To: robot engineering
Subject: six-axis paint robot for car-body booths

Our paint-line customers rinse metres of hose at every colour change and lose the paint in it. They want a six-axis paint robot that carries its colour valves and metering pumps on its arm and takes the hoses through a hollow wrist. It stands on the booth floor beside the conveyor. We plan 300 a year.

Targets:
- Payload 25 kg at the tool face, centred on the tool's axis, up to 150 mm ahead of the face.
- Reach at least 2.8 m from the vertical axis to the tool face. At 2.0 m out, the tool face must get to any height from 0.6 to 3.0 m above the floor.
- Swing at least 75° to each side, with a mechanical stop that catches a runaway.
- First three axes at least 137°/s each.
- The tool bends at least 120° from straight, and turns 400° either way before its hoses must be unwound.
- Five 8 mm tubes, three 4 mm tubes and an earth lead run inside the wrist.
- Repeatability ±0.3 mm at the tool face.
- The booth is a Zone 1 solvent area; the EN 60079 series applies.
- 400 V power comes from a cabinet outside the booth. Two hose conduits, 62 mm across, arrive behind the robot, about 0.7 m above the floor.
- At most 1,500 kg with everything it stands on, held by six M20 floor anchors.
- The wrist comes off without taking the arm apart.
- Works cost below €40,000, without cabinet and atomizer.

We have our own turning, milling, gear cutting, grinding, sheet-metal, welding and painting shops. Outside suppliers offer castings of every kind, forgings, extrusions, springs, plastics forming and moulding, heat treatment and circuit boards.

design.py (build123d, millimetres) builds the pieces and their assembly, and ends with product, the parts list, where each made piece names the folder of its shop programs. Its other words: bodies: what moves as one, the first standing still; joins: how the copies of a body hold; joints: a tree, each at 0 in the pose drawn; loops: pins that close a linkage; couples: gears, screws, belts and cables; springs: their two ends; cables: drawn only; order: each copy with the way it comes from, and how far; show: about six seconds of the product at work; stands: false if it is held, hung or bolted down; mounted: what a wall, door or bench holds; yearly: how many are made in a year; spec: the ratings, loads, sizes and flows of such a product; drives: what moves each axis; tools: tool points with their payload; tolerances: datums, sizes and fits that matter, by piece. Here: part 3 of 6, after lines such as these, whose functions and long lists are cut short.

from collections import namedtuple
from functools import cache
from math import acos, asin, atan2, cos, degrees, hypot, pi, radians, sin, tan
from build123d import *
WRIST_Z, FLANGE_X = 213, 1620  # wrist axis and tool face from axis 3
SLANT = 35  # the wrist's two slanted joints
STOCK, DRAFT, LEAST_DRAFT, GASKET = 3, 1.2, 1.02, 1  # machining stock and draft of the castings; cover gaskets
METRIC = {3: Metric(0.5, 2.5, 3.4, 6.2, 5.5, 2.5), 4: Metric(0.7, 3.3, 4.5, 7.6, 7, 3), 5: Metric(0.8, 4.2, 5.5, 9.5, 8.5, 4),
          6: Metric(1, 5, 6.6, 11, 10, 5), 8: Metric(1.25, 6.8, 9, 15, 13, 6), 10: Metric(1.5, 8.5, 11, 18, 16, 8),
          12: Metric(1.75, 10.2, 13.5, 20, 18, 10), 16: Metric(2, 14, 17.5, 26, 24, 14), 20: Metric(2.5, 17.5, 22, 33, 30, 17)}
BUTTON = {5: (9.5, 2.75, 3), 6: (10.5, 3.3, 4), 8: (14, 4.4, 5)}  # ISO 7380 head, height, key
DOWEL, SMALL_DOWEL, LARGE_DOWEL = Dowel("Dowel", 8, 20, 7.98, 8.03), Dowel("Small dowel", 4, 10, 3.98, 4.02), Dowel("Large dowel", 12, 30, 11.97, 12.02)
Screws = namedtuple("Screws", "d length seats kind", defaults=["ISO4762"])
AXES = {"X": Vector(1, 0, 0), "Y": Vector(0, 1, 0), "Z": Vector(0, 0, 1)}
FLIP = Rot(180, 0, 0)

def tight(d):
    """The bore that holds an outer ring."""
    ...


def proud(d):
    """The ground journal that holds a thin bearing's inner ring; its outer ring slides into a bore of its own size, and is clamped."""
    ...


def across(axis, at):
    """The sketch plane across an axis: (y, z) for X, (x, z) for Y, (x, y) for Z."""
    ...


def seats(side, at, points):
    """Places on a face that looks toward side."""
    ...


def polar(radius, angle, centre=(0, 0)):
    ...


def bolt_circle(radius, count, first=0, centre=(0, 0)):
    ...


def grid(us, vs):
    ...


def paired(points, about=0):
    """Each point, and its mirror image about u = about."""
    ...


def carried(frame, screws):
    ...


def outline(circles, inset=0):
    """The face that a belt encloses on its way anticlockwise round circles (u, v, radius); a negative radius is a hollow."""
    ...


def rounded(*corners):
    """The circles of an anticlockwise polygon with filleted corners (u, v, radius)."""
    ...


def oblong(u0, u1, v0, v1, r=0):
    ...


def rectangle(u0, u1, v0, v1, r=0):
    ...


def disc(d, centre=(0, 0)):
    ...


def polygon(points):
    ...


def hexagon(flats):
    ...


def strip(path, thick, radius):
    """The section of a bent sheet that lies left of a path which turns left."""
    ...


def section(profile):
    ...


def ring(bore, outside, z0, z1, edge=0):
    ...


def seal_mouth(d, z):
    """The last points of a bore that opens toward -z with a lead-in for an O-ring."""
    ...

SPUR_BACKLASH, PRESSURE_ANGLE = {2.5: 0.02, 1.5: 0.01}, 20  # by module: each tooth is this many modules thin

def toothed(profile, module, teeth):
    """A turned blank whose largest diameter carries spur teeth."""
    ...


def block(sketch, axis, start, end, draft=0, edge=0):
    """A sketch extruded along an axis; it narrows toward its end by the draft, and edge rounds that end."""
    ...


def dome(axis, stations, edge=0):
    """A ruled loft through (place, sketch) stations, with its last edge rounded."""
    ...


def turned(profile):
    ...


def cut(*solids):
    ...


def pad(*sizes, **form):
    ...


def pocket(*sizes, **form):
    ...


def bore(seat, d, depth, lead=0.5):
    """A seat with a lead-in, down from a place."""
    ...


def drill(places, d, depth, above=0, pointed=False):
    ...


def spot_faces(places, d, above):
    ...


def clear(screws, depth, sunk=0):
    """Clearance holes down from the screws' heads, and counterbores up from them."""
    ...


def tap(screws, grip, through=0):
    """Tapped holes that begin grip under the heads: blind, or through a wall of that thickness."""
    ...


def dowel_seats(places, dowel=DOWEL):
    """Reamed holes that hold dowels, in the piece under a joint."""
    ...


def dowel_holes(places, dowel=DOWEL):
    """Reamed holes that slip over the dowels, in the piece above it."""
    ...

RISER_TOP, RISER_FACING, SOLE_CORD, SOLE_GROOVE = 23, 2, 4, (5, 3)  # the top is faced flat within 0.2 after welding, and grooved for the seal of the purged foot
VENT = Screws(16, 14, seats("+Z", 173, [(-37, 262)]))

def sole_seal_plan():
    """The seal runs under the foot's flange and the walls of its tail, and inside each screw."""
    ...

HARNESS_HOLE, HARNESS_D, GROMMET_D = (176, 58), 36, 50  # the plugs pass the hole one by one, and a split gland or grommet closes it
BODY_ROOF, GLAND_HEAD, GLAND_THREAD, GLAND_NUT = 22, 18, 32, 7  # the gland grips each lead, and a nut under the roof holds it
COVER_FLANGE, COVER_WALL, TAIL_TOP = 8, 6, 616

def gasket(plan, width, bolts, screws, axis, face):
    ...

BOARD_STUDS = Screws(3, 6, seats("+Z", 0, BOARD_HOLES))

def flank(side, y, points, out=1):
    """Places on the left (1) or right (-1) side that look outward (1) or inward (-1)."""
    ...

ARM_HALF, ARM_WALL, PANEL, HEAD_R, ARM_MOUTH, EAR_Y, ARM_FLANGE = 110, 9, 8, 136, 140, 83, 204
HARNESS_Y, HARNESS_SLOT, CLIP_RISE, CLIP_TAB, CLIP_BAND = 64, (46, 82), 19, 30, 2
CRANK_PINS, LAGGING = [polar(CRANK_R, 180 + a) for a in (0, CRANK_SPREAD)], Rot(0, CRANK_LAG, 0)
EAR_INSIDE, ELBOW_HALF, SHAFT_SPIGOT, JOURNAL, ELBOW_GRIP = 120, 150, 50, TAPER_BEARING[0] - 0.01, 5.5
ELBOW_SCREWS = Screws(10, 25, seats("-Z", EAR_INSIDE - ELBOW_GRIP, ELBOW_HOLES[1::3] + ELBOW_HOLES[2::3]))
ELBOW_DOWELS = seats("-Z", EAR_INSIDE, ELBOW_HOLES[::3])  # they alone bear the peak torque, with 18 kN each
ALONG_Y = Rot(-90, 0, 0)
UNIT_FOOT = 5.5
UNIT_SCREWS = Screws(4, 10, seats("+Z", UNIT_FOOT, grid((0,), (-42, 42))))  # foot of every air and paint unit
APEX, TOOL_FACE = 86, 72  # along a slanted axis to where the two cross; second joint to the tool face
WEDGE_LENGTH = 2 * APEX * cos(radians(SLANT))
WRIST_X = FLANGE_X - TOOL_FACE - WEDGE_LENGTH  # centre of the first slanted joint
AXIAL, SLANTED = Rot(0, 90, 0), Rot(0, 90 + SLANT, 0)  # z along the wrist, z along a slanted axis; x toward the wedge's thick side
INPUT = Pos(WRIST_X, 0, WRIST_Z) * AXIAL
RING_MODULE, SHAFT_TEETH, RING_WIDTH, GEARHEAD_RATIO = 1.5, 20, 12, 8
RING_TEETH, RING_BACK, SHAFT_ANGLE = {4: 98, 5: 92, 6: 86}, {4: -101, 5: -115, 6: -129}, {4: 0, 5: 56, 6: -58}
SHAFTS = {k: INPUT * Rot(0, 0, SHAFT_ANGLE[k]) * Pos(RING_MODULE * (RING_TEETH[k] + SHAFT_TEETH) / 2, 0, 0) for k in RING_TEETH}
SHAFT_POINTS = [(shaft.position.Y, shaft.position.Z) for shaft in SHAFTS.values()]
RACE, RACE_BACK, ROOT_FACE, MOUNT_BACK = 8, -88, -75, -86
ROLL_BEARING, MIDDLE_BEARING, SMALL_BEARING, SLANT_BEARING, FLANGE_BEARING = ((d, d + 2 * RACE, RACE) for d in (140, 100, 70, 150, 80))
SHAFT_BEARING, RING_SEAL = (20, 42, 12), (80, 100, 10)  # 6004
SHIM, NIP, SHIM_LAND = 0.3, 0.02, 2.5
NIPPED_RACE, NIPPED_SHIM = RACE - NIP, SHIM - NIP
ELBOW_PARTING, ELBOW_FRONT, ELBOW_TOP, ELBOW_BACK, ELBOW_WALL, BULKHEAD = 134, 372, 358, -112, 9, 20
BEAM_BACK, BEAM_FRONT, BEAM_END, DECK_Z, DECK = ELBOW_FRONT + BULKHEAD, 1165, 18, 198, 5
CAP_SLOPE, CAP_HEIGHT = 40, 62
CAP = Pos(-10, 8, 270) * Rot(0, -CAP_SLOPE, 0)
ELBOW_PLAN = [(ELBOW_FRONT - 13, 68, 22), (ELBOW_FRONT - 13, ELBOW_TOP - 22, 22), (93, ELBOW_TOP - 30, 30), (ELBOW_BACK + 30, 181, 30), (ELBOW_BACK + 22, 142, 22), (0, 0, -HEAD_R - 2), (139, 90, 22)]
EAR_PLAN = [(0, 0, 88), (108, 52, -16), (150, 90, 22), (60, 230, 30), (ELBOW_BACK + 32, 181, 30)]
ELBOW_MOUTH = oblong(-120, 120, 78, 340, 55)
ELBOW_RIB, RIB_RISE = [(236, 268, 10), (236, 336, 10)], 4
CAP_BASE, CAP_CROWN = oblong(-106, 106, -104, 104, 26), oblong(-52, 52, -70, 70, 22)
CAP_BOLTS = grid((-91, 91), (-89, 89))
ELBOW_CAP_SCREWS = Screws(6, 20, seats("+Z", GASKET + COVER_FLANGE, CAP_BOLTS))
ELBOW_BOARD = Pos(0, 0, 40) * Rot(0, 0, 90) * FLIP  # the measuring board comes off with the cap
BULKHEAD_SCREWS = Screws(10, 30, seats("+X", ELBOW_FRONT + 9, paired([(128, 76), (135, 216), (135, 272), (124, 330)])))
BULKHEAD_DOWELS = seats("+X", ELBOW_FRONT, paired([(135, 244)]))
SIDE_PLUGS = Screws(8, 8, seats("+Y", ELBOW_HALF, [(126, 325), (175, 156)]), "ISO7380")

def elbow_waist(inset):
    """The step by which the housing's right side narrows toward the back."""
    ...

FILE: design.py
@cache
def elbow_housing_outside():
    with BuildPart() as housing:
        pad(outline(ELBOW_PLAN), "Y", ELBOW_PARTING, -ELBOW_HALF, DRAFT, edge=12)
        cut(elbow_waist(0))
        pad(outline(ELBOW_PLAN), "Y", ELBOW_PARTING, ELBOW_HALF, 3, edge=10)
        front = ELBOW_FRONT + 5.8
        pocket(polygon([polar(300, -90 - LEAST_DRAFT, (front, ELBOW_PARTING)), (2 * front, 0), polar(30, 93, (front, ELBOW_PARTING)), (front, ELBOW_PARTING)]), "Z", 0, 400)
        pad(outline(EAR_PLAN), "Y", ELBOW_PARTING, ELBOW_HALF, 3, edge=6)
        pad(outline(EAR_PLAN), "Y", ELBOW_PARTING, EAR_INSIDE - STOCK, 3)
        pad(outline(ELBOW_RIB), "Y", ELBOW_PARTING, ELBOW_HALF + RIB_RISE, 5, edge=3)
    return housing.part


@cache
def elbow_housing_room():
    inside = ELBOW_HALF - ELBOW_WALL
    with BuildPart() as room:
        pad(outline(ELBOW_PLAN, ELBOW_WALL), "Y", inside, -inside, DRAFT, edge=4)
        cut(elbow_waist(ELBOW_WALL))
        pocket(rectangle(-200, 200, 0, 400), "X", ELBOW_FRONT - 24, 420)
        cut(CAP * block(rectangle(-200, 200, -200, 200), "Z", -14, 50))
        pad(outline(ELBOW_MOUTH), "X", ELBOW_FRONT - 30, ELBOW_FRONT + 20)
        add(CAP * block(rectangle(-88, 88, -86, 86, 30), "Z", -20, 20))
        pad(disc(GROMMET_D, (0, HARNESS_Y)), "Z", HEAD_R - 10, HEAD_R + 25)
    return room.part


def make_elbow_housing():
    with BuildPart() as housing:
        add(elbow_housing_outside())
        cut(elbow_housing_room())
        split(bisect_by=across("X", ELBOW_FRONT), keep=Keep.BOTTOM)
        split(bisect_by=Plane(CAP), keep=Keep.BOTTOM)
        pocket(disc(134), "Y", ARM_HALF, EAR_INSIDE)
        bore(flank(1, EAR_INSIDE, [(0, 0)], -1)[0], SHAFT_SPIGOT, ELBOW_HALF - EAR_INSIDE)
        tap(carried(LAGGING * ALONG_Y, ELBOW_SCREWS), ELBOW_GRIP)
        dowel_seats([LAGGING * ALONG_Y * place for place in ELBOW_DOWELS], LARGE_DOWEL)
        tap(BULKHEAD_SCREWS, 9, through=25)
        dowel_seats(BULKHEAD_DOWELS)
        tap(carried(CAP, ELBOW_CAP_SCREWS), GASKET + COVER_FLANGE, through=15)
        tap(SIDE_PLUGS, 0, through=ELBOW_WALL + 1)
    return housing.part


def elbow_cap_outside(wall=0):
    return dome("Z", [(GASKET - STOCK, outline(CAP_BASE, 1.7 * wall)), (GASKET + 12 - wall / 2, outline(CAP_BASE, 1 + 1.7 * wall)), (CAP_HEIGHT - wall, outline(CAP_CROWN, wall / 2))], 14 - wall)


def elbow_cap_room():
    with BuildPart() as room:
        add(elbow_cap_outside(COVER_WALL))
        drill(seats("+Z", CAP_HEIGHT, CAP_BOLTS), 22, 80)
        drill(carried(ELBOW_BOARD, BOARD_STUDS).seats, 12, 30)
    return room.part


def make_elbow_cap():
    with BuildPart() as cap:
        add(elbow_cap_outside())
        cut(elbow_cap_room())
        split(bisect_by=across("Z", GASKET))
        clear(ELBOW_CAP_SCREWS, COVER_FLANGE, sunk=50)
        tap(carried(ELBOW_BOARD, BOARD_STUDS), 0)
    return cap.part


def make_elbow_gasket():
    return gasket(CAP_BASE, 14, CAP_BOLTS, ELBOW_CAP_SCREWS, "Z", GASKET)


# ---------------------------------------------------------------- bulkhead, beam, nose and deck
GEARHEAD_PILOT, PUMP_PILOT = 56, 32
BULKHEAD_PLAN = oblong(-ELBOW_HALF, ELBOW_HALF, 54, ELBOW_TOP - 5, 24)
GEARHEAD_SCREWS = Screws(5, 20, seats("+Z", 12, bolt_circle(34, 4, 45)))
GEARHEADS = {k: shaft * Pos(0, 0, ELBOW_FRONT - WRIST_X) for k, shaft in SHAFTS.items()}
PUMP_POINTS = paired([(80, 270)])
PUMPS = [Pos(ELBOW_FRONT, *at) * AXIAL for at in PUMP_POINTS]
PUMP_SCREWS = Screws(5, 25, seats("+Z", BULKHEAD + 12, bolt_circle(33, 2, 45)))
PUMP_MOTOR_SCREWS = Screws(5, 20, seats("+Z", 12, bolt_circle(33, 2, -45)))  # the motor stays, and keeps the purged room shut, when its pump comes off
TANG, TANG_END, TANG_ROOT = 4, 6, 14  # the pump's shaft ends in a tang, in a slot of the motor's
# A slot behind each pump airs the coupling from above, and lets what its seal weeps run out below, in sight and short of the motor
WEEP_SLOTS, WEEP_FLOOR = [[(y, z - 46, 6), (y, z + 46, 6)] for y, z in PUMP_POINTS], ELBOW_FRONT + 4
ELBOW_VENT = VENT._replace(seats=seats("+X", BEAM_BACK, [(0, 296)]))
BEAM_SCREWS = Screws(10, 30, seats("-X", ELBOW_FRONT + 11, paired([(121, 184), (112, 100), (42, 74)])))
BEAM_DOWELS = seats("-X", BEAM_BACK, paired([(121, 140)]))
NOSE_SCREWS = Screws(10, 40, seats("-X", BEAM_FRONT - BEAM_END, paired([(47, 130), (28, 172)])))
NOSE_DOWELS = seats("+X", BEAM_FRONT, [(0, 160)])
BEAM_ROOT, BEAM_TIP, BEAM_WALL = (135, 60, 62), (99, 96, 66), 7  # half width, underside, corner radius
DECK_BOLTS = [(x, side * y) for x, y in ((450, 121), (620, 113), (850, 102), (1050, 93)) for side in (1, -1)]
DECK_SCREWS = Screws(6, 16, seats("+Z", DECK_Z + DECK, DECK_BOLTS), "ISO7380")
DRAINS = seats("+Z", 125, grid((450, 780, 1110), (-28, 28)))  # let spilt solvent out of the beam
NOSE_RING, NOSE_FRONT, NOSE_FLOOR, NOSE_R, NOSE_BORE, NOSE_CAVITY = 1260, WRIST_X + MOUNT_BACK, WRIST_X - 132, 95, 56, 153
NOSE_LOW = rounded((-BEAM_TIP[0], DECK_Z, 2), (-BEAM_TIP[0], BEAM_TIP[1], BEAM_TIP[2] + 2), (BEAM_TIP[0], BEAM_TIP[1], BEAM_TIP[2] + 2), (BEAM_TIP[0], DECK_Z, 2))
NOSE_PLAN = [(0, WRIST_Z, NOSE_R), *NOSE_LOW[1:3]]
NOSE_STEP = oblong(-120, 120, DECK_Z, 330)
MOUNT_GRIP = 51
MOUNT_SCREWS = Screws(5, 60, seats("-X", NOSE_FRONT - MOUNT_GRIP, paired([polar(86, 10, (0, WRIST_Z)), polar(86, 62, (0, WRIST_Z))])))
KEEL_GRIP = 5  # the two lower screws go in from the front, so that the wrist comes off the finished arm
KEEL_SCREWS = Screws(5, 16, seats("+X", NOSE_FRONT + KEEL_GRIP, paired([(32, 108)])))
GREASE_PLUG = Screws(8, 8, seats("+Y", NOSE_R - 1, [(1300, WRIST_Z)]), "ISO7380")
WING_Y, WING_BACK, WING_RADIUS = 278.8, 255, 6
DECK_PATH = [(2.5 - WING_Y, DECK_Z + 48), (-WING_Y, DECK_Z), (WING_Y, DECK_Z), (WING_Y - 2.5, DECK_Z + 48)]  # its flanges lean as the hood's walls do
WING_CLAMPS = [(338, side * 218) for side in (1, -1)]
WING_SCREWS = Screws(8, 16, seats("-Z", DECK_Z, WING_CLAMPS))
COLOUR_CHANGER, FLOW_SENSOR = (Pos(x, 0, DECK_Z + DECK) for x in (780, 1050))
PAINT_REGULATORS, RELIEF_VALVES = ([Pos(x, side * y, DECK_Z + DECK) * Rot(0, 0, 90) for side in (1, -1)] for x, y in ((585, 34), (950, 26)))  # one of each for each pump


def make_bulkhead():
    with BuildPart() as plate:
        pad(outline(BULKHEAD_PLAN), "X", ELBOW_FRONT, BEAM_BACK)
        for gearhead in GEARHEADS.values():
            bore(gearhead * FLIP, GEARHEAD_PILOT, BULKHEAD)
            clear(carried(gearhead, GEARHEAD_SCREWS), 12, sunk=10)
        for pump in PUMPS:
            bore(pump * FLIP, PUMP_PILOT, BULKHEAD)
            tap(carried(pump, PUMP_SCREWS), 12)
            clear(carried(pump, PUMP_MOTOR_SCREWS), 12, sunk=10)
        for slot in WEEP_SLOTS:
            pocket(outline(slot), "X", WEEP_FLOOR, BEAM_BACK)
        tap(ELBOW_VENT, 0, through=BULKHEAD)
        clear(BULKHEAD_SCREWS, 9, sunk=12)
        clear(BEAM_SCREWS, 9, sunk=12)
        drill(BULKHEAD_DOWELS + BEAM_DOWELS, DOWEL.free, 0, above=BULKHEAD)
    return plate.part


def beam_size(x):
    return [a + (b - a) * (x - BEAM_BACK) / (BEAM_FRONT - BEAM_BACK) for a, b in zip(BEAM_ROOT, BEAM_TIP)]


def trough(x0, x1, wall=0):
    stations = []
    for x in (x0, x1):
        half, low, radius = beam_size(x)
        half, low, top = half - wall, low + wall, DECK_Z + STOCK
        foot = half - (top - low) * tan(radians(1.5))
        stations.append((x, outline(rounded((-half, top, 0), (-foot, low, radius - wall), (foot, low, radius - wall), (half, top, 0)))))
    return dome("X", stations)


def beam_outside():
    with BuildPart() as beam:
        add(trough(BEAM_BACK - 10, BEAM_FRONT + 10))
        add(block(rectangle(BEAM_BACK - 5, BEAM_FRONT + 5, -200, 200, 10), "Z", DECK_Z + STOCK, 40, DRAFT), mode=Mode.INTERSECT)
    return beam.part


def beam_room():
    with BuildPart() as room:
        add(trough(BEAM_BACK + 24, BEAM_FRONT - BEAM_END, BEAM_WALL))
        add(trough(BEAM_BACK - 12, BEAM_BACK + 30, 26))
        for x, y in DECK_BOLTS:
            pocket(outline([(x, y, 9), (x, y * 1.15, 9)]), "Z", DECK_Z + STOCK, DECK_Z - 22)
    return room.part


def make_beam():
    with BuildPart() as beam:
        add(beam_outside())
        cut(beam_room())
        add(block(rectangle(BEAM_BACK, BEAM_FRONT, -200, 200), "Z", 0, DECK_Z), mode=Mode.INTERSECT)
        tap(BEAM_SCREWS, 9, through=24)
        dowel_seats(BEAM_DOWELS)
        clear(NOSE_SCREWS, BEAM_END)
        dowel_seats(NOSE_DOWELS)
        drill(seats("+X", BEAM_FRONT, SHAFT_POINTS), 32, 21)
        drill(DRAINS, 9, 70)
        tap(DECK_SCREWS, DECK)
        tap(LATCH_STUDS, 3, through=16)
    return beam.part


def make_nose_housing():
    with BuildPart() as nose:
        pad(outline(NOSE_PLAN), "X", BEAM_FRONT, NOSE_FRONT)
        pocket(outline(NOSE_STEP), "X", BEAM_FRONT, NOSE_RING)
        axis = seats("+X", NOSE_FRONT, [(0, WRIST_Z)])
        drill(axis, NOSE_BORE, NOSE_FRONT - NOSE_RING + 6)
        drill(axis, NOSE_CAVITY, NOSE_FRONT - NOSE_FLOOR)
        drill(axis, ROLL_BEARING[1], MOUNT_BACK - RACE_BACK)
        drill(axis, RING_SEAL[1], NOSE_FRONT - NOSE_FLOOR + RING_SEAL[2])
        drill(seats("+X", NOSE_FRONT, SHAFT_POINTS), SHAFT_BEARING[1] + 2, NOSE_FRONT - NOSE_FLOOR)
        drill(seats("+X", NOSE_FRONT, SHAFT_POINTS), 34, NOSE_FRONT - BEAM_FRONT)
        for seat in seats("+X", NOSE_FLOOR, SHAFT_POINTS) + seats("-X", BEAM_FRONT, SHAFT_POINTS):
            bore(seat, tight(SHAFT_BEARING[1]), SHAFT_BEARING[2])
        tap(NOSE_SCREWS, BEAM_END)
        dowel_holes(NOSE_DOWELS)
        clear(MOUNT_SCREWS, MOUNT_GRIP)
        drill(MOUNT_SCREWS.seats, 13, 0, above=110)
        tap(KEEL_SCREWS, KEEL_GRIP)
        tap(GREASE_PLUG, 0, through=20)
        drill(GREASE_PLUG.seats, 17, 0, above=5)
    return nose.part


def make_deck():
    wing = [(WING_BACK, ELBOW_HALF + 4, 4), (BEAM_BACK + 2, ELBOW_HALF + 4, 3)]
    edge = [(BEAM_FRONT, BEAM_TIP[0] - 1, 4), (780, 113, 60), (410, WING_Y - 20, 8), (BEAM_BACK - 8, WING_Y - 20, 0), (BEAM_BACK - 8, WING_Y + 5, 0), (WING_BACK, WING_Y + 5, 0)] + wing
    with BuildPart() as deck:
        pad(strip(DECK_PATH, DECK, WING_RADIUS), "X", WING_BACK, BEAM_FRONT)
        add(block(outline(rounded(*edge, *((x, -y, r) for x, y, r in edge[::-1]))), "Z", DECK_Z, DECK_Z + 60), mode=Mode.INTERSECT)
        clear(DECK_SCREWS, DECK)
        clear(WING_SCREWS, DECK)
        tap(HOOD_STUDS, 2, through=14)
        for unit in (COLOUR_CHANGER, *PAINT_REGULATORS, *RELIEF_VALVES, FLOW_SENSOR):
            tap(carried(unit, UNIT_SCREWS), UNIT_FOOT, through=DECK)
    return deck.part


# arm cover and hose hood: x, half width, shoulder height, cove (y, z), ridge (y, z)
SKIN, SKIN_LOW, SKIN_DRAFT, HOOD_BACK, LATCH_NECK = 2.5, 172, 3, 300, 9
COVER_ROWS = [(396, 283, 312, 188, 324, 150, 378), (790, 122, 335, 98, 356, 84, 384), (1065, 109, 343, 85, 364, 71, 392), (1110, 107, 338, 83, 358, 69, 385),
              (1150, 105, 319, 82, 339, 68, 366), (1215, 104, 280, 80, 298, 63, 324), (1258, 104, 268, 77, 288, 58, 314)]
HOOD_ROWS = [(x, *COVER_ROWS[0][1:]) for x in (HOOD_BACK, COVER_ROWS[0][0] - 2)]


def skin_seats(rows, places):
    """Places on both side walls of a cover."""
    found = []
    for x, z in places:
        a, b = next((a, b) for a, b in zip(rows, rows[1:]) if a[0] <= x <= b[0])
        taper, lean = (b[1] - a[1]) / (b[0] - a[0]), tan(radians(SKIN_DRAFT))
        y = a[1] + taper * (x - a[0]) - lean * (z - SKIN_LOW)
        found += [Plane((x, side * y, z), z_dir=(-taper, side, lean)).location for side in (1, -1)]
    return found


LATCH_SHOULDER, HOOD_SHOULDER = 4.6, 2.8  # the fasteners tighten on the metal, not on the plastic
LATCH_STUDS = Screws(6, 12, skin_seats(COVER_ROWS, [(806, 187), (1130, 187)]))
HOOD_STUDS = Screws(5, 8, skin_seats(HOOD_ROWS, [(320, 232), (370, 232)]))
BROW, CHIN = (Vector(row[0], 0, row[-1]) for row in COVER_ROWS[-3:-1])
COVER_KNOB = Screws(6, 10, [Plane(CHIN + (BROW - CHIN) / 4 - AXES["Z"] * SKIN, z_dir=(CHIN - BROW).cross(AXES["Y"])).offset(SKIN).location])


def skin_body(rows, wall=0, past=0):
    """The body under a formed cover, longer by past at both ends and deeper than its rim."""
    lean, stations = tan(radians(SKIN_DRAFT)), []
    first, last = ([u + (u - v) * past / abs(a[0] - b[0]) for u, v in zip(a, b)] for a, b in (rows[:2], rows[:-3:-1]))
    for x, half, shoulder, cove_y, cove_z, ridge_y, ridge_z in (first, *rows[1:-1], last):
        side = [(half + 30 * lean, SKIN_LOW - 30, 5), (half - (shoulder - SKIN_LOW) * lean, shoulder, 22), (cove_y, cove_z, 30), (ridge_y, ridge_z, 24)]
        stations.append((x, outline(rounded(*side, *((-y, z, r) for y, z, r in side[::-1])), wall)))
    return dome("X", stations)


def formed_cover(rows, studs):
    with BuildPart() as cover:
        add(skin_body(rows))
        cut(skin_body(rows, SKIN, 5))
        split(bisect_by=across("Z", SKIN_LOW))
        drill(studs.seats, LATCH_NECK + 0.2, 5, above=2)
    return cover.part


def make_arm_cover():
    with BuildPart() as cover:
        add(formed_cover(COVER_ROWS, LATCH_STUDS))
        drill(COVER_KNOB.seats, LATCH_NECK + 0.2, 5)
    return cover.part


def make_hose_hood():
    return formed_cover(HOOD_ROWS, HOOD_STUDS)


# ---------------------------------------------------------------- wrist drive shafts
SHAFT_D, SHAFT_WALL, GEARHEAD_SHAFT, COUPLING = 20, 3, 52, (36, 44)
PINION_TAIL = BEAM_FRONT - 46 - WRIST_X
DRIVE_SHAFT_LENGTH = 692
PINION_JOURNAL = SHAFT_D + 0.01  # k5
SHAFT_GROOVE = (19, BEAM_FRONT - WRIST_X - 1.3, BEAM_FRONT - WRIST_X)  # DIN 471, shaft 20


def pinion_profile(axis):
    r, tip, shoulder, back = PINION_JOURNAL / 2, RING_MODULE * (SHAFT_TEETH / 2 + 1), NOSE_FLOOR - WRIST_X, RING_BACK[axis]
    return [(0, PINION_TAIL), (r, PINION_TAIL, 1), (r, shoulder), (12.5, shoulder), (12.5, back), (tip, back), (tip, back + RING_WIDTH), (0, back + RING_WIDTH)]


def pinion_shaft(axis):
    with BuildPart() as shaft:
        toothed(pinion_profile(axis), RING_MODULE, SHAFT_TEETH)
        revolve(section(ring(SHAFT_GROOVE[0], 30, *SHAFT_GROOVE[1:])), Axis.Z, mode=Mode.SUBTRACT)
    return shaft.part


def make_pinion_shaft_4():
    return pinion_shaft(4)


def make_pinion_shaft_5():
    return pinion_shaft(5)


def make_pinion_shaft_6():
    return pinion_shaft(6)


def make_drive_shaft():
    with BuildPart() as shaft:
        revolve(section(ring(SHAFT_D - 2 * SHAFT_WALL, SHAFT_D, 0, DRIVE_SHAFT_LENGTH)), Axis.Z)
    return shaft.part


# ---------------------------------------------------------------- bevel teeth of the wrist
# The pitch cone opens toward -z from its apex, at the angle cone to the axis; the teeth lie from near to far along it.
Bevel = namedtuple("Bevel", "teeth apex cone near far side phase")
# Case-hardened, with modules of 2.6 to 3.4, their roots bear about 160 MPa at the rated torques and 430 MPa at the peaks.
# Each pair is run in with lapping paste and shimmed to 0.02 of backlash, which leaves 0.1 of play at the flange and 0.1 degrees on axis 6.
ADDENDUM, DEDENDUM, ROOT_FILLET, BEVEL_BACKLASH = 0.85, 1.15, 0.3, 0.003  # in modules


def concave_pair(small, large, near, far):
    """A bevel sleeve on the wrist's axis, and the concave ring on the slanted axis that it drives."""
    cone = degrees(atan2(sin(radians(SLANT)), large / small - cos(radians(SLANT))))
    return Bevel(small, 0, cone, near, far, 1, 0), Bevel(large, 0, cone + SLANT, near, far, -1, 0.5)


BEND_SLEEVE, BEND_RING = concave_pair(33, 46, 70.5, 80)
TURN_SLEEVE, TURN_RING = concave_pair(23, 32, 50.5, 60.5)
MITRE, TIE = Bevel(48, APEX, 90 - SLANT, 73, 85, 1, 0.25), Bevel(64, APEX, 90 - SLANT, 98, 106, 1, 0.25)
TIE_GAPS, FLANGE_GAPS = (gear._replace(far=gear.far + 4) for gear in (TIE, TURN_SLEEVE))  # they run out through a rim


def bevel_module(gear, distance):
    return 2 * distance * sin(radians(gear.cone)) / gear.teeth


def on_cone(gear, distance, height):
    """Radius and z at a distance along the pitch cone, height modules toward the tips."""
    rise, cone = gear.side * height * bevel_module(gear, distance), radians(gear.cone)
    return distance * sin(cone) + rise * cos(cone), gear.apex - distance * cos(cone) + rise * sin(cone)


def flank_point(gear, height):
    """Half the width of a tooth gap and its height on the back cone, in modules, from the spherical involute."""
    cone, module = radians(gear.cone), bevel_module(gear, 1)
    base, level = asin(sin(cone) * cos(radians(PRESSURE_ANGLE))), cone + gear.side * atan2(height * module, 1)
    at_pitch, at_level = (acos(cos(a) / cos(base)) / sin(base) - acos(tan(base) / tan(a)) for a in (cone, level))
    turn = (pi / 2 + BEVEL_BACKLASH) / gear.teeth + gear.side * (at_level - at_pitch)
    r, half, depth = sin(level) * cos(turn), sin(level) * sin(turn), cos(level)
    unit = module * (r * sin(cone) + depth * cos(cone))
    return half / unit, gear.side * (r * cos(cone) - depth * sin(cone)) / unit


def tooth_band(gear):
    """The blank's corners round its teeth: root and tip at the near end, tip and root at the far end."""
    under = -DEDENDUM - 0.45
    return [on_cone(gear, gear.near, under), on_cone(gear, gear.near, ADDENDUM), on_cone(gear, gear.far, ADDENDUM), on_cone(gear, gear.far, under)]


def gap_flank(gear):
    """One side of a gap as arcs through three points (half width, height) in modules: two for its flank, and the fillet at its root."""
    foot, top, slope = -DEDENDUM + ROOT_FILLET * (1 - sin(radians(PRESSURE_ANGLE))), ADDENDUM + 0.2, PRESSURE_ANGLE
    centre = polar(ROOT_FILLET, 180 - slope, flank_point(gear, foot))
    points = [*(flank_point(gear, foot + share * (top - foot)) for share in (1, 0.65, 0.35, 0.15, 0)), *(polar(ROOT_FILLET, a, centre) for a in (-45 - slope / 2, -90))]
    return [points[k:k + 3] for k in (0, 2, 4)]


def gap_point(gear, distance, half, height):
    r, z = on_cone(gear, distance, height)
    return r, half * bevel_module(gear, distance), z


def bevel_teeth(gear):
    """Cuts the gaps; every line of a flank runs to the apex."""
    wires = []
    for distance in (gear.near - 1.5, gear.far + 0.5):
        left, right = ([[gap_point(gear, distance, side * half, height) for half, height in arc[::side]] for arc in gap_flank(gear)[::side]] for side in (1, -1))
        wires.append(Wire([edge for one, other in ((left, right), (right, left))
                           for edge in (*(Edge.make_three_point_arc(*arc) for arc in one), Edge.make_line(one[-1][-1], other[0][0]))]))
    gap = Solid.make_loft(wires, ruled=True)
    cut(*(Rot(0, 0, 360 * (k + gear.phase) / gear.teeth) * gap for k in range(gear.teeth)))


# ---------------------------------------------------------------- input rings
HOSE_BORE, RACE_FRONT, FLANGE_RACE = 54, RACE_BACK + RACE, -59
# The turn sleeve runs on two bearings, 44 apart: the rear one locates it, and the front one bears 4 kN at the rated torque and 11 kN at the peak.
SMALL_RACES = (-106, -62)
RING_FACE, FLANGE_FACE = {4: RACE_BACK, 5: SMALL_RACES[0], 6: SMALL_RACES[0] - NIPPED_SHIM}, FLANGE_RACE - NIPPED_SHIM
RING_CUP = MIDDLE_BEARING[0] + 0.1  # ring 5 reaches over the end of the bend sleeve to clamp its bearing
SLEEVE_SPACER = ring(SMALL_BEARING[0] + 0.1, 76, SMALL_RACES[0] + RACE + SHIM, SMALL_RACES[1], 0.5)
Coupling = namedtuple("Coupling", "screws dowels grip")


def face_coupling(radius, face, grip, d, length):
    """Ten screws, whose friction bears the peak torque, and two dowels that centre and clock the ring."""
    holes = bolt_circle(radius, 12, 15)
    return Coupling(Screws(d, length, seats("-Z", face - grip, holes[1:6] + holes[7:])), seats("-Z", face, holes[::6]), grip)


def coupling_holes(coupling, sunk=0):
    clear(coupling.screws, coupling.grip, sunk)
    dowel_holes(coupling.dowels, SMALL_DOWEL)


def coupling_threads(coupling, frame=Pos()):
    tap(carried(frame, coupling.screws), coupling.grip)
    dowel_seats([frame * place for place in coupling.dowels], SMALL_DOWEL)


RING_COUPLINGS = {4: face_coupling(64, RING_FACE[4], 8, 4, 16), 5: face_coupling(46.5, RING_FACE[5], 4.5, 4, 12), 6: face_coupling(31, RING_FACE[6], RING_FACE[6] - RING_BACK[6], 4, 30)}
FLANGE_COUPLING = face_coupling(33.5, FLANGE_FACE, 5.5, 5, 12)


def ring_profile(axis):
    tip, back = RING_MODULE * (RING_TEETH[axis] / 2 + 1), RING_BACK[axis]
    inside, hub = {4: (56, 71.2), 5: (41, 53), 6: (HOSE_BORE / 2, 37)}[axis]
    tail = [(36, back), (36, back - 12), (RING_SEAL[0] / 2, back - 12, 1), (RING_SEAL[0] / 2, back)] if axis == 6 else []
    cup, rim = RING_CUP / 2, RACE_BACK - NIPPED_SHIM
    front = [(hub, rim, 0.5), (cup, rim, 0.3), (cup, RING_FACE[5])] if axis == 5 else [(hub, RING_FACE[axis])]
    return [(inside, back, 0.5), *tail, (tip, back), (tip, back + RING_WIDTH), (hub, back + RING_WIDTH), *front, (inside, RING_FACE[axis])]


def ring_gear(axis):
    with BuildPart() as gear:
        toothed(ring_profile(axis), RING_MODULE, RING_TEETH[axis])
        coupling_holes(RING_COUPLINGS[axis], sunk=RING_FACE[axis] - RING_BACK[axis] - RING_COUPLINGS[axis].grip)
    return gear.part


def make_ring_gear_4():
    return ring_gear(4)


def make_ring_gear_5():
    with BuildPart() as gear:
        add(ring_gear(5))
        drill(RING_COUPLINGS[5].dowels, SMALL_DOWEL.d - 0.2, 0, above=RING_WIDTH)
    return gear.part


def make_ring_gear_6():
    return ring_gear(6)


SLEEVE_CROWN = 56.6  # the largest radius that passes the inner housing's bore


def sleeve_profile(gear, journal, back, shoulder, inside):
    near_root, near_tip, far_tip, far_root = tooth_band(gear)
    over = far_tip[0] - SLEEVE_CROWN
    crown = [(SLEEVE_CROWN, far_tip[1] + over * (z - far_tip[1]) / (far_tip[0] - r)) for r, z in (far_root, near_tip)] if over > 0 else [far_tip]
    return [(proud(journal) / 2, back, 0.5), (proud(journal) / 2, shoulder), (journal / 2 + 2, shoulder), (journal / 2 + 2, far_root[1] - far_root[0] + journal / 2 + 2), *crown, near_tip,
            (near_tip[0] - 0.6, near_tip[1]), (near_root[0] - 0.6, near_root[1]), (inside[0][0], near_root[1]), *inside]


SMALL_SEATS = [(SMALL_BEARING[1] / 2, SMALL_RACES[1] - 1), (41.5, SMALL_RACES[1] - 1), (41.5, SMALL_RACES[0] + NIPPED_RACE),
               (SMALL_BEARING[1] / 2, SMALL_RACES[0] + NIPPED_RACE), (SMALL_BEARING[1] / 2, SMALL_RACES[0], 0.3)]
BEND_SLEEVE_PROFILE = sleeve_profile(BEND_SLEEVE, MIDDLE_BEARING[0], RING_FACE[5], RACE_FRONT + SHIM, SMALL_SEATS)
TURN_SLEEVE_PROFILE = sleeve_profile(TURN_SLEEVE, SMALL_BEARING[0], RING_FACE[6], SMALL_RACES[1] + RACE, [(HOSE_BORE / 2 + 1, -40), (HOSE_BORE / 2, -43), *seal_mouth(HOSE_BORE, RING_FACE[6])])
FLANGE_BEVEL_PROFILE = sleeve_profile(TURN_SLEEVE, FLANGE_BEARING[0], FLANGE_FACE, FLANGE_RACE + RACE + SHIM, seal_mouth(HOSE_BORE, FLANGE_FACE))


def shim(bore_d, outside):
    with BuildPart() as leaf:
        revolve(section(ring(bore_d, outside, 0, SHIM)), Axis.Z)
    return leaf.part


def journal_shim(d):
    return shim(d + 0.3, d + 2 * SHIM_LAND)


def make_small_shim():
    return journal_shim(SMALL_BEARING[0])


def make_middle_shim():
    return journal_shim(MIDDLE_BEARING[0])


def make_flange_shim():
    return journal_shim(FLANGE_BEARING[0])


def make_slant_shim():
    return shim(SLANT_BEARING[1] - 2 * SHIM_LAND, SLANT_BEARING[1] - 0.3)


def make_sleeve_spacer():
    with BuildPart() as spacer:
        revolve(section(SLEEVE_SPACER), Axis.Z)
    return spacer.part


def bevel_sleeve(profile, gear, coupling):
    with BuildPart() as sleeve:
        revolve(section(profile), Axis.Z)
        coupling_threads(coupling)
        bevel_teeth(gear)
    return sleeve.part


def make_bend_sleeve():
    return bevel_sleeve(BEND_SLEEVE_PROFILE, BEND_SLEEVE, RING_COUPLINGS[5])


def make_turn_sleeve():
    return bevel_sleeve(TURN_SLEEVE_PROFILE, TURN_SLEEVE, RING_COUPLINGS[6])


def make_flange_bevel():
    return bevel_sleeve(FLANGE_BEVEL_PROFILE, FLANGE_GAPS, FLANGE_COUPLING)


# ---------------------------------------------------------------- slanted joints; their bearings stand on z = 0 of the slanted frame
# Each housing's spigot clamps the bearing's outer ring in a tie ring, whose teeth run in grease under the wedge's skirt.
SEAM_D, SEAM_BEAD, SEAM_BACK, SEAM_FACE, SEAM_LIP, RING_BORE, RING_SPLIT = 188, 191, -7, -2, 162, 82, 3
SKIRT_BORE, SKIRT_FACE, SEAM_CORD, SEAM_GAP = 179, 14, 2.62, 2.4  # X-ring AS568-166, drawn as it lies stretched
WEDGE_COUPLING, MITRE_COUPLING = face_coupling(65.2, 0, 4.5, 4, 12), face_coupling(45.3, RING_SPLIT, 5, 4, 12)
TIE_SCREWS = Screws(5, 12, seats("-Z", SEAM_BACK, bolt_circle(88.5, 5)))
TIE_DOWELS = seats("-Z", SEAM_FACE, [polar(88.5, 108)])
TIE_WELLS = [([SLANTED * TIE_SCREWS.seats[0]], METRIC[TIE_SCREWS.d].sink, 72),
             ([SLANTED * seat for seat in seats("-Z", SEAM_BACK, bolt_circle(92, 5)[1:])], 16.5, 72)]  # one counterbore, and four open scallops
MARK_D, MARK_DEPTH = 2, 1  # zero marks, on both sides of each wrist joint


def zero_mark(frame, radius, z, angle=0):
    drill([frame * Rot(0, 0, angle) * seats("+X", radius, [(0, z)])[0]], MARK_D, MARK_DEPTH, above=2, pointed=True)


def concave_profile(gear, inside, coupling, front):
    near_root, near_tip, far_tip, far_root = tooth_band(gear)
    seat = coupling.screws.seats[0].position.Z
    return [(inside, seat), (near_tip[0], seat), near_tip, far_tip, far_root, (far_root[0], front[0][1]), *front]


CLAMP_BORE = 122.4
CLAMP_FACE = [(76.6, -1), (76.6, 0), (56.8, 0), (56.8, -1.2), (CLAMP_BORE / 2, -1.2)]
BEND_RING_PROFILE = concave_profile(BEND_RING, CLAMP_BORE / 2, WEDGE_COUPLING, CLAMP_FACE)
CLAMP_RING_PROFILE = [(CLAMP_BORE / 2, -WEDGE_COUPLING.grip), (69.5, -WEDGE_COUPLING.grip), (69.5, -8), (76.6, -8, 1), *CLAMP_FACE[1:]]
MITRE_JOURNAL, TURN_RING_PILOT = proud(MIDDLE_BEARING[0]), MIDDLE_BEARING[0] - 0.05
TURN_RING_PROFILE = concave_profile(TURN_RING, RING_BORE / 2, MITRE_COUPLING,
                                    [(52, -1.6), (52, -NIPPED_SHIM), (TURN_RING_PILOT / 2, -NIPPED_SHIM), (TURN_RING_PILOT / 2, RING_SPLIT, 0.4), (RING_BORE / 2, RING_SPLIT)])
MITRE_PROFILE = [(RING_BORE / 2, RING_SPLIT), (MITRE_JOURNAL / 2, RING_SPLIT, 0.4), (MITRE_JOURNAL / 2, RACE + SHIM), (52, RACE + SHIM), (52, 18), *tooth_band(MITRE)[::-1], (RING_BORE / 2, 15)]
TIE_BORE, TIE_INSIDE, TIE_RIM = SLANT_BEARING[1], tooth_band(TIE)[0][0], tooth_band(TIE)[2][0]
TIE_PROFILE = [(TIE_BORE / 2, SEAM_FACE, 0.5), (SEAM_BEAD / 2, SEAM_FACE, 1.5), (SEAM_BEAD / 2, SKIRT_FACE - SEAM_GAP, 2.5), (SKIRT_BORE / 2, SKIRT_FACE - SEAM_GAP),
               (SKIRT_BORE / 2, SKIRT_FACE - 0.6), (TIE_RIM, SKIRT_FACE - 0.6), *tooth_band(TIE)[2::-1], (TIE_INSIDE, RACE + 3), (SEAM_LIP / 2, RACE + 3),
               (SEAM_LIP / 2, RACE + SHIM), (TIE_BORE / 2, RACE + SHIM)]


def make_bend_ring():
    with BuildPart() as gear:
        revolve(section(BEND_RING_PROFILE), Axis.Z)
        coupling_holes(WEDGE_COUPLING)
        bevel_teeth(BEND_RING)
    return gear.part


def make_clamp_ring():
    with BuildPart() as clamp:
        revolve(section(CLAMP_RING_PROFILE), Axis.Z)
        coupling_holes(WEDGE_COUPLING)
    return clamp.part


def make_turn_ring():
    with BuildPart() as gear:
        revolve(section(TURN_RING_PROFILE), Axis.Z)
        coupling_holes(MITRE_COUPLING)
        bevel_teeth(TURN_RING)
    return gear.part


def make_mitre_ring():
    return bevel_sleeve(MITRE_PROFILE, MITRE, MITRE_COUPLING)

def make_tie_ring():
    with BuildPart() as gear:
        revolve(section(TIE_PROFILE), Axis.Z)
        tap(TIE_SCREWS, SEAM_FACE - SEAM_BACK)
        dowel_seats(TIE_DOWELS, SMALL_DOWEL)
        zero_mark(Pos(), SEAM_BEAD / 2, 5, 90)
        bevel_teeth(TIE_GAPS)
    return gear.part


# ---------------------------------------------------------------- wrist housings
ROOT_D, TIP_D, TIP_BEAD, INNER_BORE, OUTER_BORE = 164, 120, 127, 114, 93
INNER_DEPTH, OUTER_DEPTH = 18.5, 9.5  # room for the rings behind each slanted bearing
WEDGE_D, WEDGE_KNEE, WEDGE_NECK, WEDGE_GROOVE, WEDGE_FLOOR, WEDGE_LUG = 185, 38, 153.6, 33, 16, 8
WEDGE_MIDDLE = WEDGE_LENGTH / 2
WEDGE_BOLTS, WEDGE_PIN = [(95, 6), (84, -61), (36, -96)], (95, -28)
WEDGE_SCREWS = Screws(4, 16, seats("-X", WEDGE_MIDDLE - WEDGE_LUG, WEDGE_BOLTS))
WEDGE_DOWELS = seats("+X", WEDGE_MIDDLE, [WEDGE_PIN])  # each half holds one
OTHER_HALF = Pos(WEDGE_LENGTH, 0, 0) * Rot(0, 0, 180)
WRIST_PLUG = Screws(8, 8, seats("+Z", 77, [(14, 0)]), "ISO7380")  # lets the old grease out
RETAINER, RETAINER_SINK, FELT = 5, 9.2, 1.5  # the felt rings run in gaps of 1
RETAINER_SCREWS = Screws(4, 12, seats("-Z", FLANGE_RACE - RETAINER + 0.1, bolt_circle(53.4, 8, 22.5)), "ISO10642")
RETAINER_PROFILE = ring(OUTER_BORE, TIP_D - 1, FLANGE_RACE - RETAINER, FLANGE_RACE, 0.3)
FLANGE_HUB = FLANGE_BEARING[0] + 4
TOOL_FLANGE = [*seal_mouth(HOSE_BORE, 2 - TOOL_FACE), (40, 2 - TOOL_FACE), (40, -TOOL_FACE, 0.5), (58, -TOOL_FACE, 0.5), (58, FLANGE_RACE - RETAINER - 1),
               (FLANGE_HUB / 2, FLANGE_RACE - RETAINER - 1), (FLANGE_HUB / 2, FLANGE_FACE), (HOSE_BORE / 2, FLANGE_FACE)]
TOOL_SCREWS = Screws(5, 20, seats("+Z", 14, bolt_circle(49, 6)))
TOOL_DOWELS = seats("+Z", 0, [(0, 49)])
# what the lathe takes off the castings
ROOT_CUT = [(0, -100), (100, -100), (100, ROOT_FACE), (72, ROOT_FACE), (72, RACE_FRONT - NIP), (ROLL_BEARING[0] / 2, RACE_FRONT - NIP), (ROLL_BEARING[0] / 2, RACE_BACK, 0.4),
            (MIDDLE_BEARING[1] / 2, RACE_BACK, 0.4), (MIDDLE_BEARING[1] / 2, RACE_FRONT - NIP), (INNER_BORE / 2, RACE_FRONT - NIP), (INNER_BORE / 2, -45), (0, -45)]
TIP_CUT = [(0, -100), (100, -100), (100, FLANGE_RACE), (FLANGE_BEARING[1] / 2, FLANGE_RACE, 0.4), (FLANGE_BEARING[1] / 2, FLANGE_RACE + NIPPED_RACE),
           (OUTER_BORE / 2, FLANGE_RACE + NIPPED_RACE), (OUTER_BORE / 2, -30), (0, -30)]
WEDGE_CUT = [(0, -10), (100, -10), (100, SKIRT_FACE), (WEDGE_NECK / 2 + 0.5, SKIRT_FACE), (WEDGE_NECK / 2 + 0.5, NIPPED_RACE), (SLANT_BEARING[0] / 2, NIPPED_RACE), (SLANT_BEARING[0] / 2, 0, 0.4),
             (MIDDLE_BEARING[1] / 2, 0, 0.4), (MIDDLE_BEARING[1] / 2, NIPPED_RACE), (INNER_BORE / 2, NIPPED_RACE), (INNER_BORE / 2, WEDGE_FLOOR + 1), (0, WEDGE_FLOOR + 1)]


def housing_outside(end, end_d):
    """From the slanted seam to the round end."""
    with BuildPart() as housing:
        loft([AXIAL * Pos(0, 0, end) * disc(end_d), SLANTED * Pos(0, 0, SEAM_BACK + 1) * disc(SEAM_D)], ruled=True)
        add(SLANTED * turned([(0, SEAM_BACK + 1), (SEAM_D / 2, SEAM_BACK + 1), (SEAM_D / 2, SEAM_FACE + 1), (TIE_BORE / 2 + 1, SEAM_FACE + 1), (TIE_BORE / 2 + 1, 1), (0, 1)]))
    return housing.part


def slanted_room(depth, floor, floor_d):
    return SLANTED * turned([(0, -floor), (floor_d / 2, -floor), (SEAM_LIP / 2 - 1, 1 - depth), (SEAM_LIP / 2 - 1, 1), (0, 1)])


def slanted_cut(depth):
    spigot = TIE_BORE / 2 - 0.04
    return [(spigot, SEAM_FACE), (100, SEAM_FACE), (100, 20), (0, 20), (0, -depth), (SEAM_LIP / 2, -depth), (SEAM_LIP / 2, -NIPPED_SHIM), (spigot, -NIPPED_SHIM, 0.3)]


def slanted_seat(depth):
    cut(SLANTED * turned(slanted_cut(depth)))
    clear(carried(SLANTED, TIE_SCREWS), SEAM_FACE - SEAM_BACK)
    for wells in TIE_WELLS:
        spot_faces(*wells)
    dowel_holes([SLANTED * place for place in TIE_DOWELS], SMALL_DOWEL)


def inner_housing_outside():
    with BuildPart() as housing:
        add(housing_outside(ROOT_FACE - 1, ROOT_D))
        add(AXIAL * turned(ring(0, ROLL_BEARING[0] + 6, RACE_BACK - 1, ROOT_FACE)))
        add(SLANTED * TIE_SCREWS.seats[0] * turned(ring(0, 14, SEAM_BACK - SEAM_FACE - 1, 18)))  # this screw goes in from the bore
    return housing.part


def inner_housing_rooms():
    return slanted_room(INNER_DEPTH, 48, 100), AXIAL * turned(ring(0, INNER_BORE - 2, RACE_BACK - 1, -16))


def make_inner_housing():
    with BuildPart() as housing:
        add(inner_housing_outside())
        cut(*inner_housing_rooms())
        slanted_seat(INNER_DEPTH)
        cut(AXIAL * turned(ROOT_CUT))
        coupling_threads(RING_COUPLINGS[4], AXIAL)
        zero_mark(AXIAL, ROOT_D / 2, ROOT_FACE + 4, 180)
    return housing.part


def outer_housing_outside():
    with BuildPart() as housing:
        add(housing_outside(FLANGE_RACE - 2, TIP_D))
        add(AXIAL * turned([(0, FLANGE_RACE - 2), (TIP_BEAD / 2, FLANGE_RACE - 2), (TIP_BEAD / 2, FLANGE_RACE + 5, 1.5), (0, FLANGE_RACE + 5)]))
        add(WRIST_PLUG.seats[0] * turned([(0, -10), (11, -10), (9, 0), (0, 0)]))
    return housing.part


def outer_housing_rooms():
    with BuildPart() as room:
        add(slanted_room(OUTER_DEPTH, OUTER_DEPTH - 0.5, SEAM_LIP - 4))
        add(SLANTED * Pos(-6, 0, 0) * turned([(0, -36), (46, -36), (71, -8), (0, -8)]))
    return room.part, AXIAL * turned(ring(0, OUTER_BORE - 2, FLANGE_RACE - 2, -5))


def make_outer_housing():
    with BuildPart() as housing:
        add(outer_housing_outside())
        cut(*outer_housing_rooms())
        slanted_seat(OUTER_DEPTH)
        cut(AXIAL * turned(TIP_CUT))
        tap(carried(AXIAL, RETAINER_SCREWS), RETAINER - 0.1)
        tap(WRIST_PLUG, 0, through=15)
    return housing.part


def wedge_body(profile):
    """Turned about the slanted axis as far as the knee, then straight along the wrist."""
    with BuildPart() as body:
        add(SLANTED * turned(profile))
        extrude(SLANTED * Pos(0, 0, WEDGE_KNEE) * disc(2 * profile[-2][0]), 120, dir=(1, 0, 0))
        split(bisect_by=across("X", WEDGE_MIDDLE + 1), keep=Keep.BOTTOM)
    return body.part


def wedge_half_outside():
    with BuildPart() as half:
        add(wedge_body([(0, -1), (WEDGE_NECK / 2, -1), (WEDGE_NECK / 2, SKIRT_FACE - 1), (WEDGE_D / 2, SKIRT_FACE - 1), (WEDGE_D / 2, WEDGE_KNEE), (0, WEDGE_KNEE)]))
        for y, z in paired([*WEDGE_BOLTS, WEDGE_PIN]):
            pad(outline([(y, z, 5), (0.8 * y, 0.8 * z - 5, 13)]), "X", WEDGE_MIDDLE - WEDGE_LUG, WEDGE_MIDDLE + 1)
        y, z = WEDGE_BOLTS[-1]
        pad(rectangle(-y, y, z - 5, 0), "X", WEDGE_MIDDLE - WEDGE_LUG, WEDGE_MIDDLE + 1)
    return half.part


def wedge_half_rooms():
    inside = WEDGE_D / 2 - 5
    groove = SLANTED * turned(ring(WEDGE_NECK, SKIRT_BORE, SKIRT_FACE - 1, WEDGE_GROOVE))
    return (wedge_body([(0, WEDGE_FLOOR), (60, WEDGE_FLOOR), (72.5, WEDGE_KNEE - 1), (inside, WEDGE_KNEE - 1), (inside, WEDGE_KNEE), (0, WEDGE_KNEE)]),
            SLANTED * turned(ring(0, INNER_BORE - 2, -1, WEDGE_FLOOR + 1)), groove.split(across("X", WEDGE_MIDDLE + 1), Keep.BOTTOM))


def make_wedge_half():
    with BuildPart() as half:
        add(wedge_half_outside())
        cut(*wedge_half_rooms())
        split(bisect_by=across("X", WEDGE_MIDDLE), keep=Keep.BOTTOM)
        cut(SLANTED * turned(WEDGE_CUT))
        for arm in GUARD_ARMS:
            pocket(outline(arm, -0.2), "X", WEDGE_MIDDLE - GUARD_THICK / 2, WEDGE_MIDDLE)
        coupling_threads(WEDGE_COUPLING, SLANTED)
        clear(WEDGE_SCREWS, WEDGE_LUG)
        tap(carried(OTHER_HALF, WEDGE_SCREWS), WEDGE_LUG, through=WEDGE_LUG)
        drill(WEDGE_DOWELS, SMALL_DOWEL.tight, WEDGE_LUG)
        drill([OTHER_HALF * place * FLIP for place in WEDGE_DOWELS], SMALL_DOWEL.free, WEDGE_LUG)
        zero_mark(SLANTED, WEDGE_D / 2, SKIRT_FACE + 3, 90)
    return half.part


def make_wrist_mount():
    with BuildPart() as mount:
        pad(outline(NOSE_PLAN), "X", NOSE_FRONT, WRIST_X + ROOT_FACE - 1)
        seat = seats("-X", NOSE_FRONT, [(0, WRIST_Z)])
        drill(seat, NOSE_CAVITY - 1, 20)
        bore(seat[0], ROLL_BEARING[1] - 0.08, RACE_FRONT - NIP - MOUNT_BACK)
        tap(MOUNT_SCREWS, MOUNT_GRIP, through=20)
        clear(KEEL_SCREWS, KEEL_GRIP, sunk=6)
        zero_mark(INPUT, NOSE_R, ROOT_FACE - 6, 180)
    return mount.part


def make_root_seal():
    with BuildPart() as seal:
        revolve(section(ring(144.4, ROOT_D + 8, ROOT_FACE - 1, ROOT_FACE - 1 + FELT)), Axis.Z)
    return seal.part


def make_flange_seal():
    with BuildPart() as seal:
        revolve(section(ring(FLANGE_HUB + 0.4, 104, FLANGE_RACE - RETAINER - FELT, FLANGE_RACE - RETAINER)), Axis.Z)
    return seal.part


def make_bearing_retainer():
    r, rim = METRIC[RETAINER_SCREWS.d].clear / 2, RETAINER_SINK / 2
    with BuildPart() as retainer:
        revolve(section(RETAINER_PROFILE), Axis.Z)
        cut(*(seat * Pos(0, 0, 0.1) * turned([(0, -RETAINER), (r, -RETAINER), (r, r - rim), (rim, 0), (0, 0)]) for seat in RETAINER_SCREWS.seats))
        zero_mark(Pos(), RETAINER_PROFILE[1][0], FLANGE_RACE - RETAINER / 2, 180)
    return retainer.part


def make_tool_flange():
    with BuildPart() as flange:
        revolve(section(TOOL_FLANGE), Axis.Z)
        coupling_holes(FLANGE_COUPLING, sunk=6)
        drill([Pos(0, 0, -TOOL_FACE) * FLIP * place for place in TOOL_DOWELS], SMALL_DOWEL.tight, 8)
        zero_mark(Pos(), 58, 3.5 - TOOL_FACE, 180)
        tap(carried(Pos(0, 0, -TOOL_FACE) * FLIP, TOOL_SCREWS), 14, through=8)
    return flange.part


# ---------------------------------------------------------------- wrist liner
# A convoluted hose walls the lines off from gears and grease. Its ends are crimped onto sleeves that O-rings seal in the bores: the tool holds the
# front one by its collar, and the rear one is free to turn and slide. A guard in the wedge keeps the hose off the mitre teeth at every bend.
LINER_D, LINER_BORE, LINER_CUFF, LINER_START, LINER_END = 46, 40, 14, -40, -35
LINER_GROOVE, LINER_CORD, LINER_SEAL_Z, LINER_GROOVE_WIDTH = 49.2, 3, 18, 4.15
LINER_CUT = (LINER_GROOVE, LINER_SEAL_Z - LINER_GROOVE_WIDTH / 2, LINER_SEAL_Z + LINER_GROOVE_WIDTH / 2)
LINER_SPIGOT = [(LINER_BORE / 2 - 2, -LINER_END, 4), (LINER_BORE / 2 - 2, 0, 1), (LINER_BORE / 2, 0, 0.5), (LINER_BORE / 2, LINER_CUFF), (HOSE_BORE / 2 - 0.1, LINER_CUFF, 0.5)]
LINER_SLEEVE = [*LINER_SPIGOT, (HOSE_BORE / 2 - 0.1, -LINER_END, 1)]
LINER_COLLAR = [*LINER_SPIGOT, (HOSE_BORE / 2 - 0.1, -LINER_END - 2), (30, -LINER_END - 2), (30, -LINER_END, 0.3)]
GUARD_BORE, GUARD_D, GUARD_HALF, GUARD_DROP, GUARD_ARM, GUARD_THICK, GUARD_DRAFT = 68, 73, 30, 14.5, 10, 3.8, 0.6
GUARD_ARMS = [[(0, -GUARD_DROP, GUARD_ARM / 2), (*end, GUARD_ARM / 2)] for end in (*paired([(85, -22)]), (0, -92))]  # their ends are clamped between the wedge's halves


def make_liner_guard():
    r, flare = GUARD_BORE / 2, GUARD_HALF * tan(radians(GUARD_DRAFT))
    wall = [(r, 0), (r + flare, -GUARD_HALF), (GUARD_D / 2 - flare, -GUARD_HALF), (GUARD_D / 2, 0), (GUARD_D / 2 - flare, GUARD_HALF), (r + flare, GUARD_HALF)]
    with BuildPart() as guard:
        axis = Pos(WEDGE_MIDDLE, 0, -GUARD_DROP) * AXIAL
        for arm in GUARD_ARMS:
            for side in (1, -1):
                pad(outline(arm), "X", WEDGE_MIDDLE, WEDGE_MIDDLE + side * GUARD_THICK / 2, GUARD_DRAFT)
        split(bisect_by=across("Z", GUARD_ARMS[-1][-1][1] - 4))  # a flat for the gate
        drill([axis], GUARD_BORE + 1, GUARD_THICK, above=GUARD_THICK)
        add(axis * turned(wall))
        ends = guard.edges().group_by(Axis.X)
        fillet(ends[0] + ends[-1], 0.8)
    return guard.part


def liner_end(profile):
    with BuildPart() as sleeve:
        revolve(section(profile), Axis.Z)
        revolve(section(ring(LINER_GROOVE, HOSE_BORE, *LINER_CUT[1:])), Axis.Z, mode=Mode.SUBTRACT)
    return sleeve.part


def make_liner_sleeve():
    return liner_end(LINER_SLEEVE)


def make_liner_collar():
    return liner_end(LINER_COLLAR)


# ---------------------------------------------------------------- atomizer body with its teaching pointer
TOOL_D, ADAPTER_LENGTH, BODY_END, POINTER_STEP, TOOL_LENGTH = 120, 52, 200, 295, 368
ADAPTER = [(HOSE_BORE / 2, 0), (30.5, 0), (30.5, -1.5), (39.98, -1.5, 0.5), (39.98, 0), (TOOL_D / 2, 0, 1), (TOOL_D / 2, ADAPTER_LENGTH, 0.5), (HOSE_BORE / 2, ADAPTER_LENGTH, 1)]
ADAPTER_FLATS, FLATS_LENGTH = bolt_circle(TOOL_D / 2 - 0.3, 12, 15), 30
VALVE_D, VALVE_BACK, VALVE_FRONT, FITTING = 48, 95, 150, 16  # the trigger and dump valves, which the pointer or the nozzle draws into their seat
ATOMIZER = [(VALVE_D / 2 + 0.1, ADAPTER_LENGTH - 6, 0.5), (HOSE_BORE / 2 - 0.05, ADAPTER_LENGTH - 6, 1), (HOSE_BORE / 2 - 0.05, ADAPTER_LENGTH), (TOOL_D / 2, ADAPTER_LENGTH, 0.5),
            (TOOL_D / 2, BODY_END - 16, 3), (52, BODY_END - 16), (52, BODY_END, 2), (0, BODY_END), (0, VALVE_FRONT), (VALVE_D / 2 + 0.1, VALVE_FRONT)]
ATOMIZER_NECK, TELL_TALE = (96, BODY_END - 16, BODY_END - 10), seats("-X", -TOOL_D / 2, [(0, 125)])  # a leak of the valves shows at this hole
ATOMIZER_SCREWS = Screws(6, 60, seats("+Z", ADAPTER_LENGTH + 48, bolt_circle(40, 3, 30)))
POINTER_STUD = Screws(16, 68, seats("+Z", BODY_END, [(0, 0)]))
POINTER = [(0, BODY_END - POINTER_STUD.length), (8, BODY_END - POINTER_STUD.length, 1.5), (8, BODY_END), (15, BODY_END), (15, POINTER_STEP - 4),
           (8, POINTER_STEP), (8, TOOL_LENGTH, 1.5), (0, TOOL_LENGTH)]
POINTER_RELIEF = (13, BODY_END - 4.15, BODY_END)
TUBE_D_PAINT, TUBE_PORTS, PILOT_PORTS = 8, bolt_circle(15, 4, 45), bolt_circle(18.5, 4)  # two paints and two airs; three pilots and the earth lead; the dump line lies between them
OUTLET_D, OUTLETS = 6, bolt_circle(19.5, 3, 90)


def make_tool_adapter():
    with BuildPart() as adapter:
        revolve(section(ADAPTER), Axis.Z)
        clear(TOOL_SCREWS, 14, sunk=40)
        tap(ATOMIZER_SCREWS, 48)
        dowel_holes(TOOL_DOWELS, SMALL_DOWEL)
        pocket(disc(TOOL_D + 10).cut(polygon(ADAPTER_FLATS)).face(), "Z", 0, FLATS_LENGTH)
    return adapter.part


def make_atomizer_body():
    with BuildPart() as body:
        revolve(section(ATOMIZER), Axis.Z)
        revolve(section(ring(ATOMIZER_NECK[0], TOOL_D, *ATOMIZER_NECK[1:])), Axis.Z, mode=Mode.SUBTRACT)
        drill(TELL_TALE, 5, TOOL_D / 2)
        clear(ATOMIZER_SCREWS, 48)
        clear(POINTER_STUD, BODY_END - VALVE_FRONT)
        drill(ATOMIZER_SCREWS.seats, 13, 0, above=110)
        drill(seats("+Z", BODY_END, OUTLETS), OUTLET_D + 0.2, BODY_END - VALVE_FRONT)  # paint and air pass to the face where the nozzle replaces the pointer
    return body.part


def make_pointer():
    with BuildPart() as pointer:
        revolve(section(POINTER), Axis.Z)
        revolve(section(ring(POINTER_RELIEF[0], 20, *POINTER_RELIEF[1:])), Axis.Z, mode=Mode.SUBTRACT)
    return pointer.part


# ---------------------------------------------------------------- bought parts
@cache
def make_screw(kind, d, length):
    if kind == "ISO10642":
        return countersunk_screw(d, length)
    head, height, key = BUTTON[d] if kind == "ISO7380" else (METRIC[d].head, d, METRIC[d].key)
    crown = [(head / 2, 0.15 * height), (0.4 * head, 0.6 * height), (0.22 * head + 0.4, height)] if kind == "ISO7380" else [(head / 2, height, d / 10)]
    with BuildPart() as screw:
        revolve(section([(0, -length), (d / 2, -length, min(0.6, 0.12 * d)), (d / 2, 0), (head / 2, 0), *crown, (0, height)]), Axis.Z)
        pocket(hexagon(key), "Z", 0.45 * height, height)
    return screw.part


def countersunk_screw(d, length):
    with BuildPart() as screw:
        revolve(section([(0, -length), (d / 2, -length, 0.12 * d), (d / 2, -0.62 * d), (1.12 * d, 0), (0, 0)]), Axis.Z)
        pocket(hexagon(0.625 * d), "Z", -0.4 * d, 0)
    return screw.part


def make_grommet():
    """Its insert has a hole for each lead; they are drawn as one"""
    r = GROMMET_D / 2
    return turned([(HARNESS_D / 2, -11, 2), (r + 1, -11, 1), (r + 1, 0), (r + 4, 0), (r + 4, 4, 1), (HARNESS_D / 2, 4, 2)])


def make_harness_gland():
    """Its clamping inserts have a hole for each lead; they are drawn as one"""
    with BuildPart() as gland:
        pad(hexagon(54), "Z", 0, GLAND_HEAD)
        pad(disc(GROMMET_D), "Z", -GLAND_THREAD, 0)
        cut(turned([(0, -GLAND_THREAD), (HARNESS_D / 2, -GLAND_THREAD), (HARNESS_D / 2, GLAND_HEAD - 4), (HARNESS_D / 2 + 4, GLAND_HEAD), (0, GLAND_HEAD)]))
    return gland.part


def make_sole_seal():
    path = Pos(0, 0, SOLE_CORD / 2 - SOLE_GROOVE[1]) * outline(sole_seal_plan()).outer_wire()
    with BuildPart() as seal:
        sweep(Plane(path @ 0, z_dir=path % 0) * disc(SOLE_CORD), path)
    return seal.part


def make_liner_seal():
    with BuildPart() as seal:
        Torus((LINER_GROOVE + LINER_CORD) / 2, LINER_CORD / 2)
    return seal.part
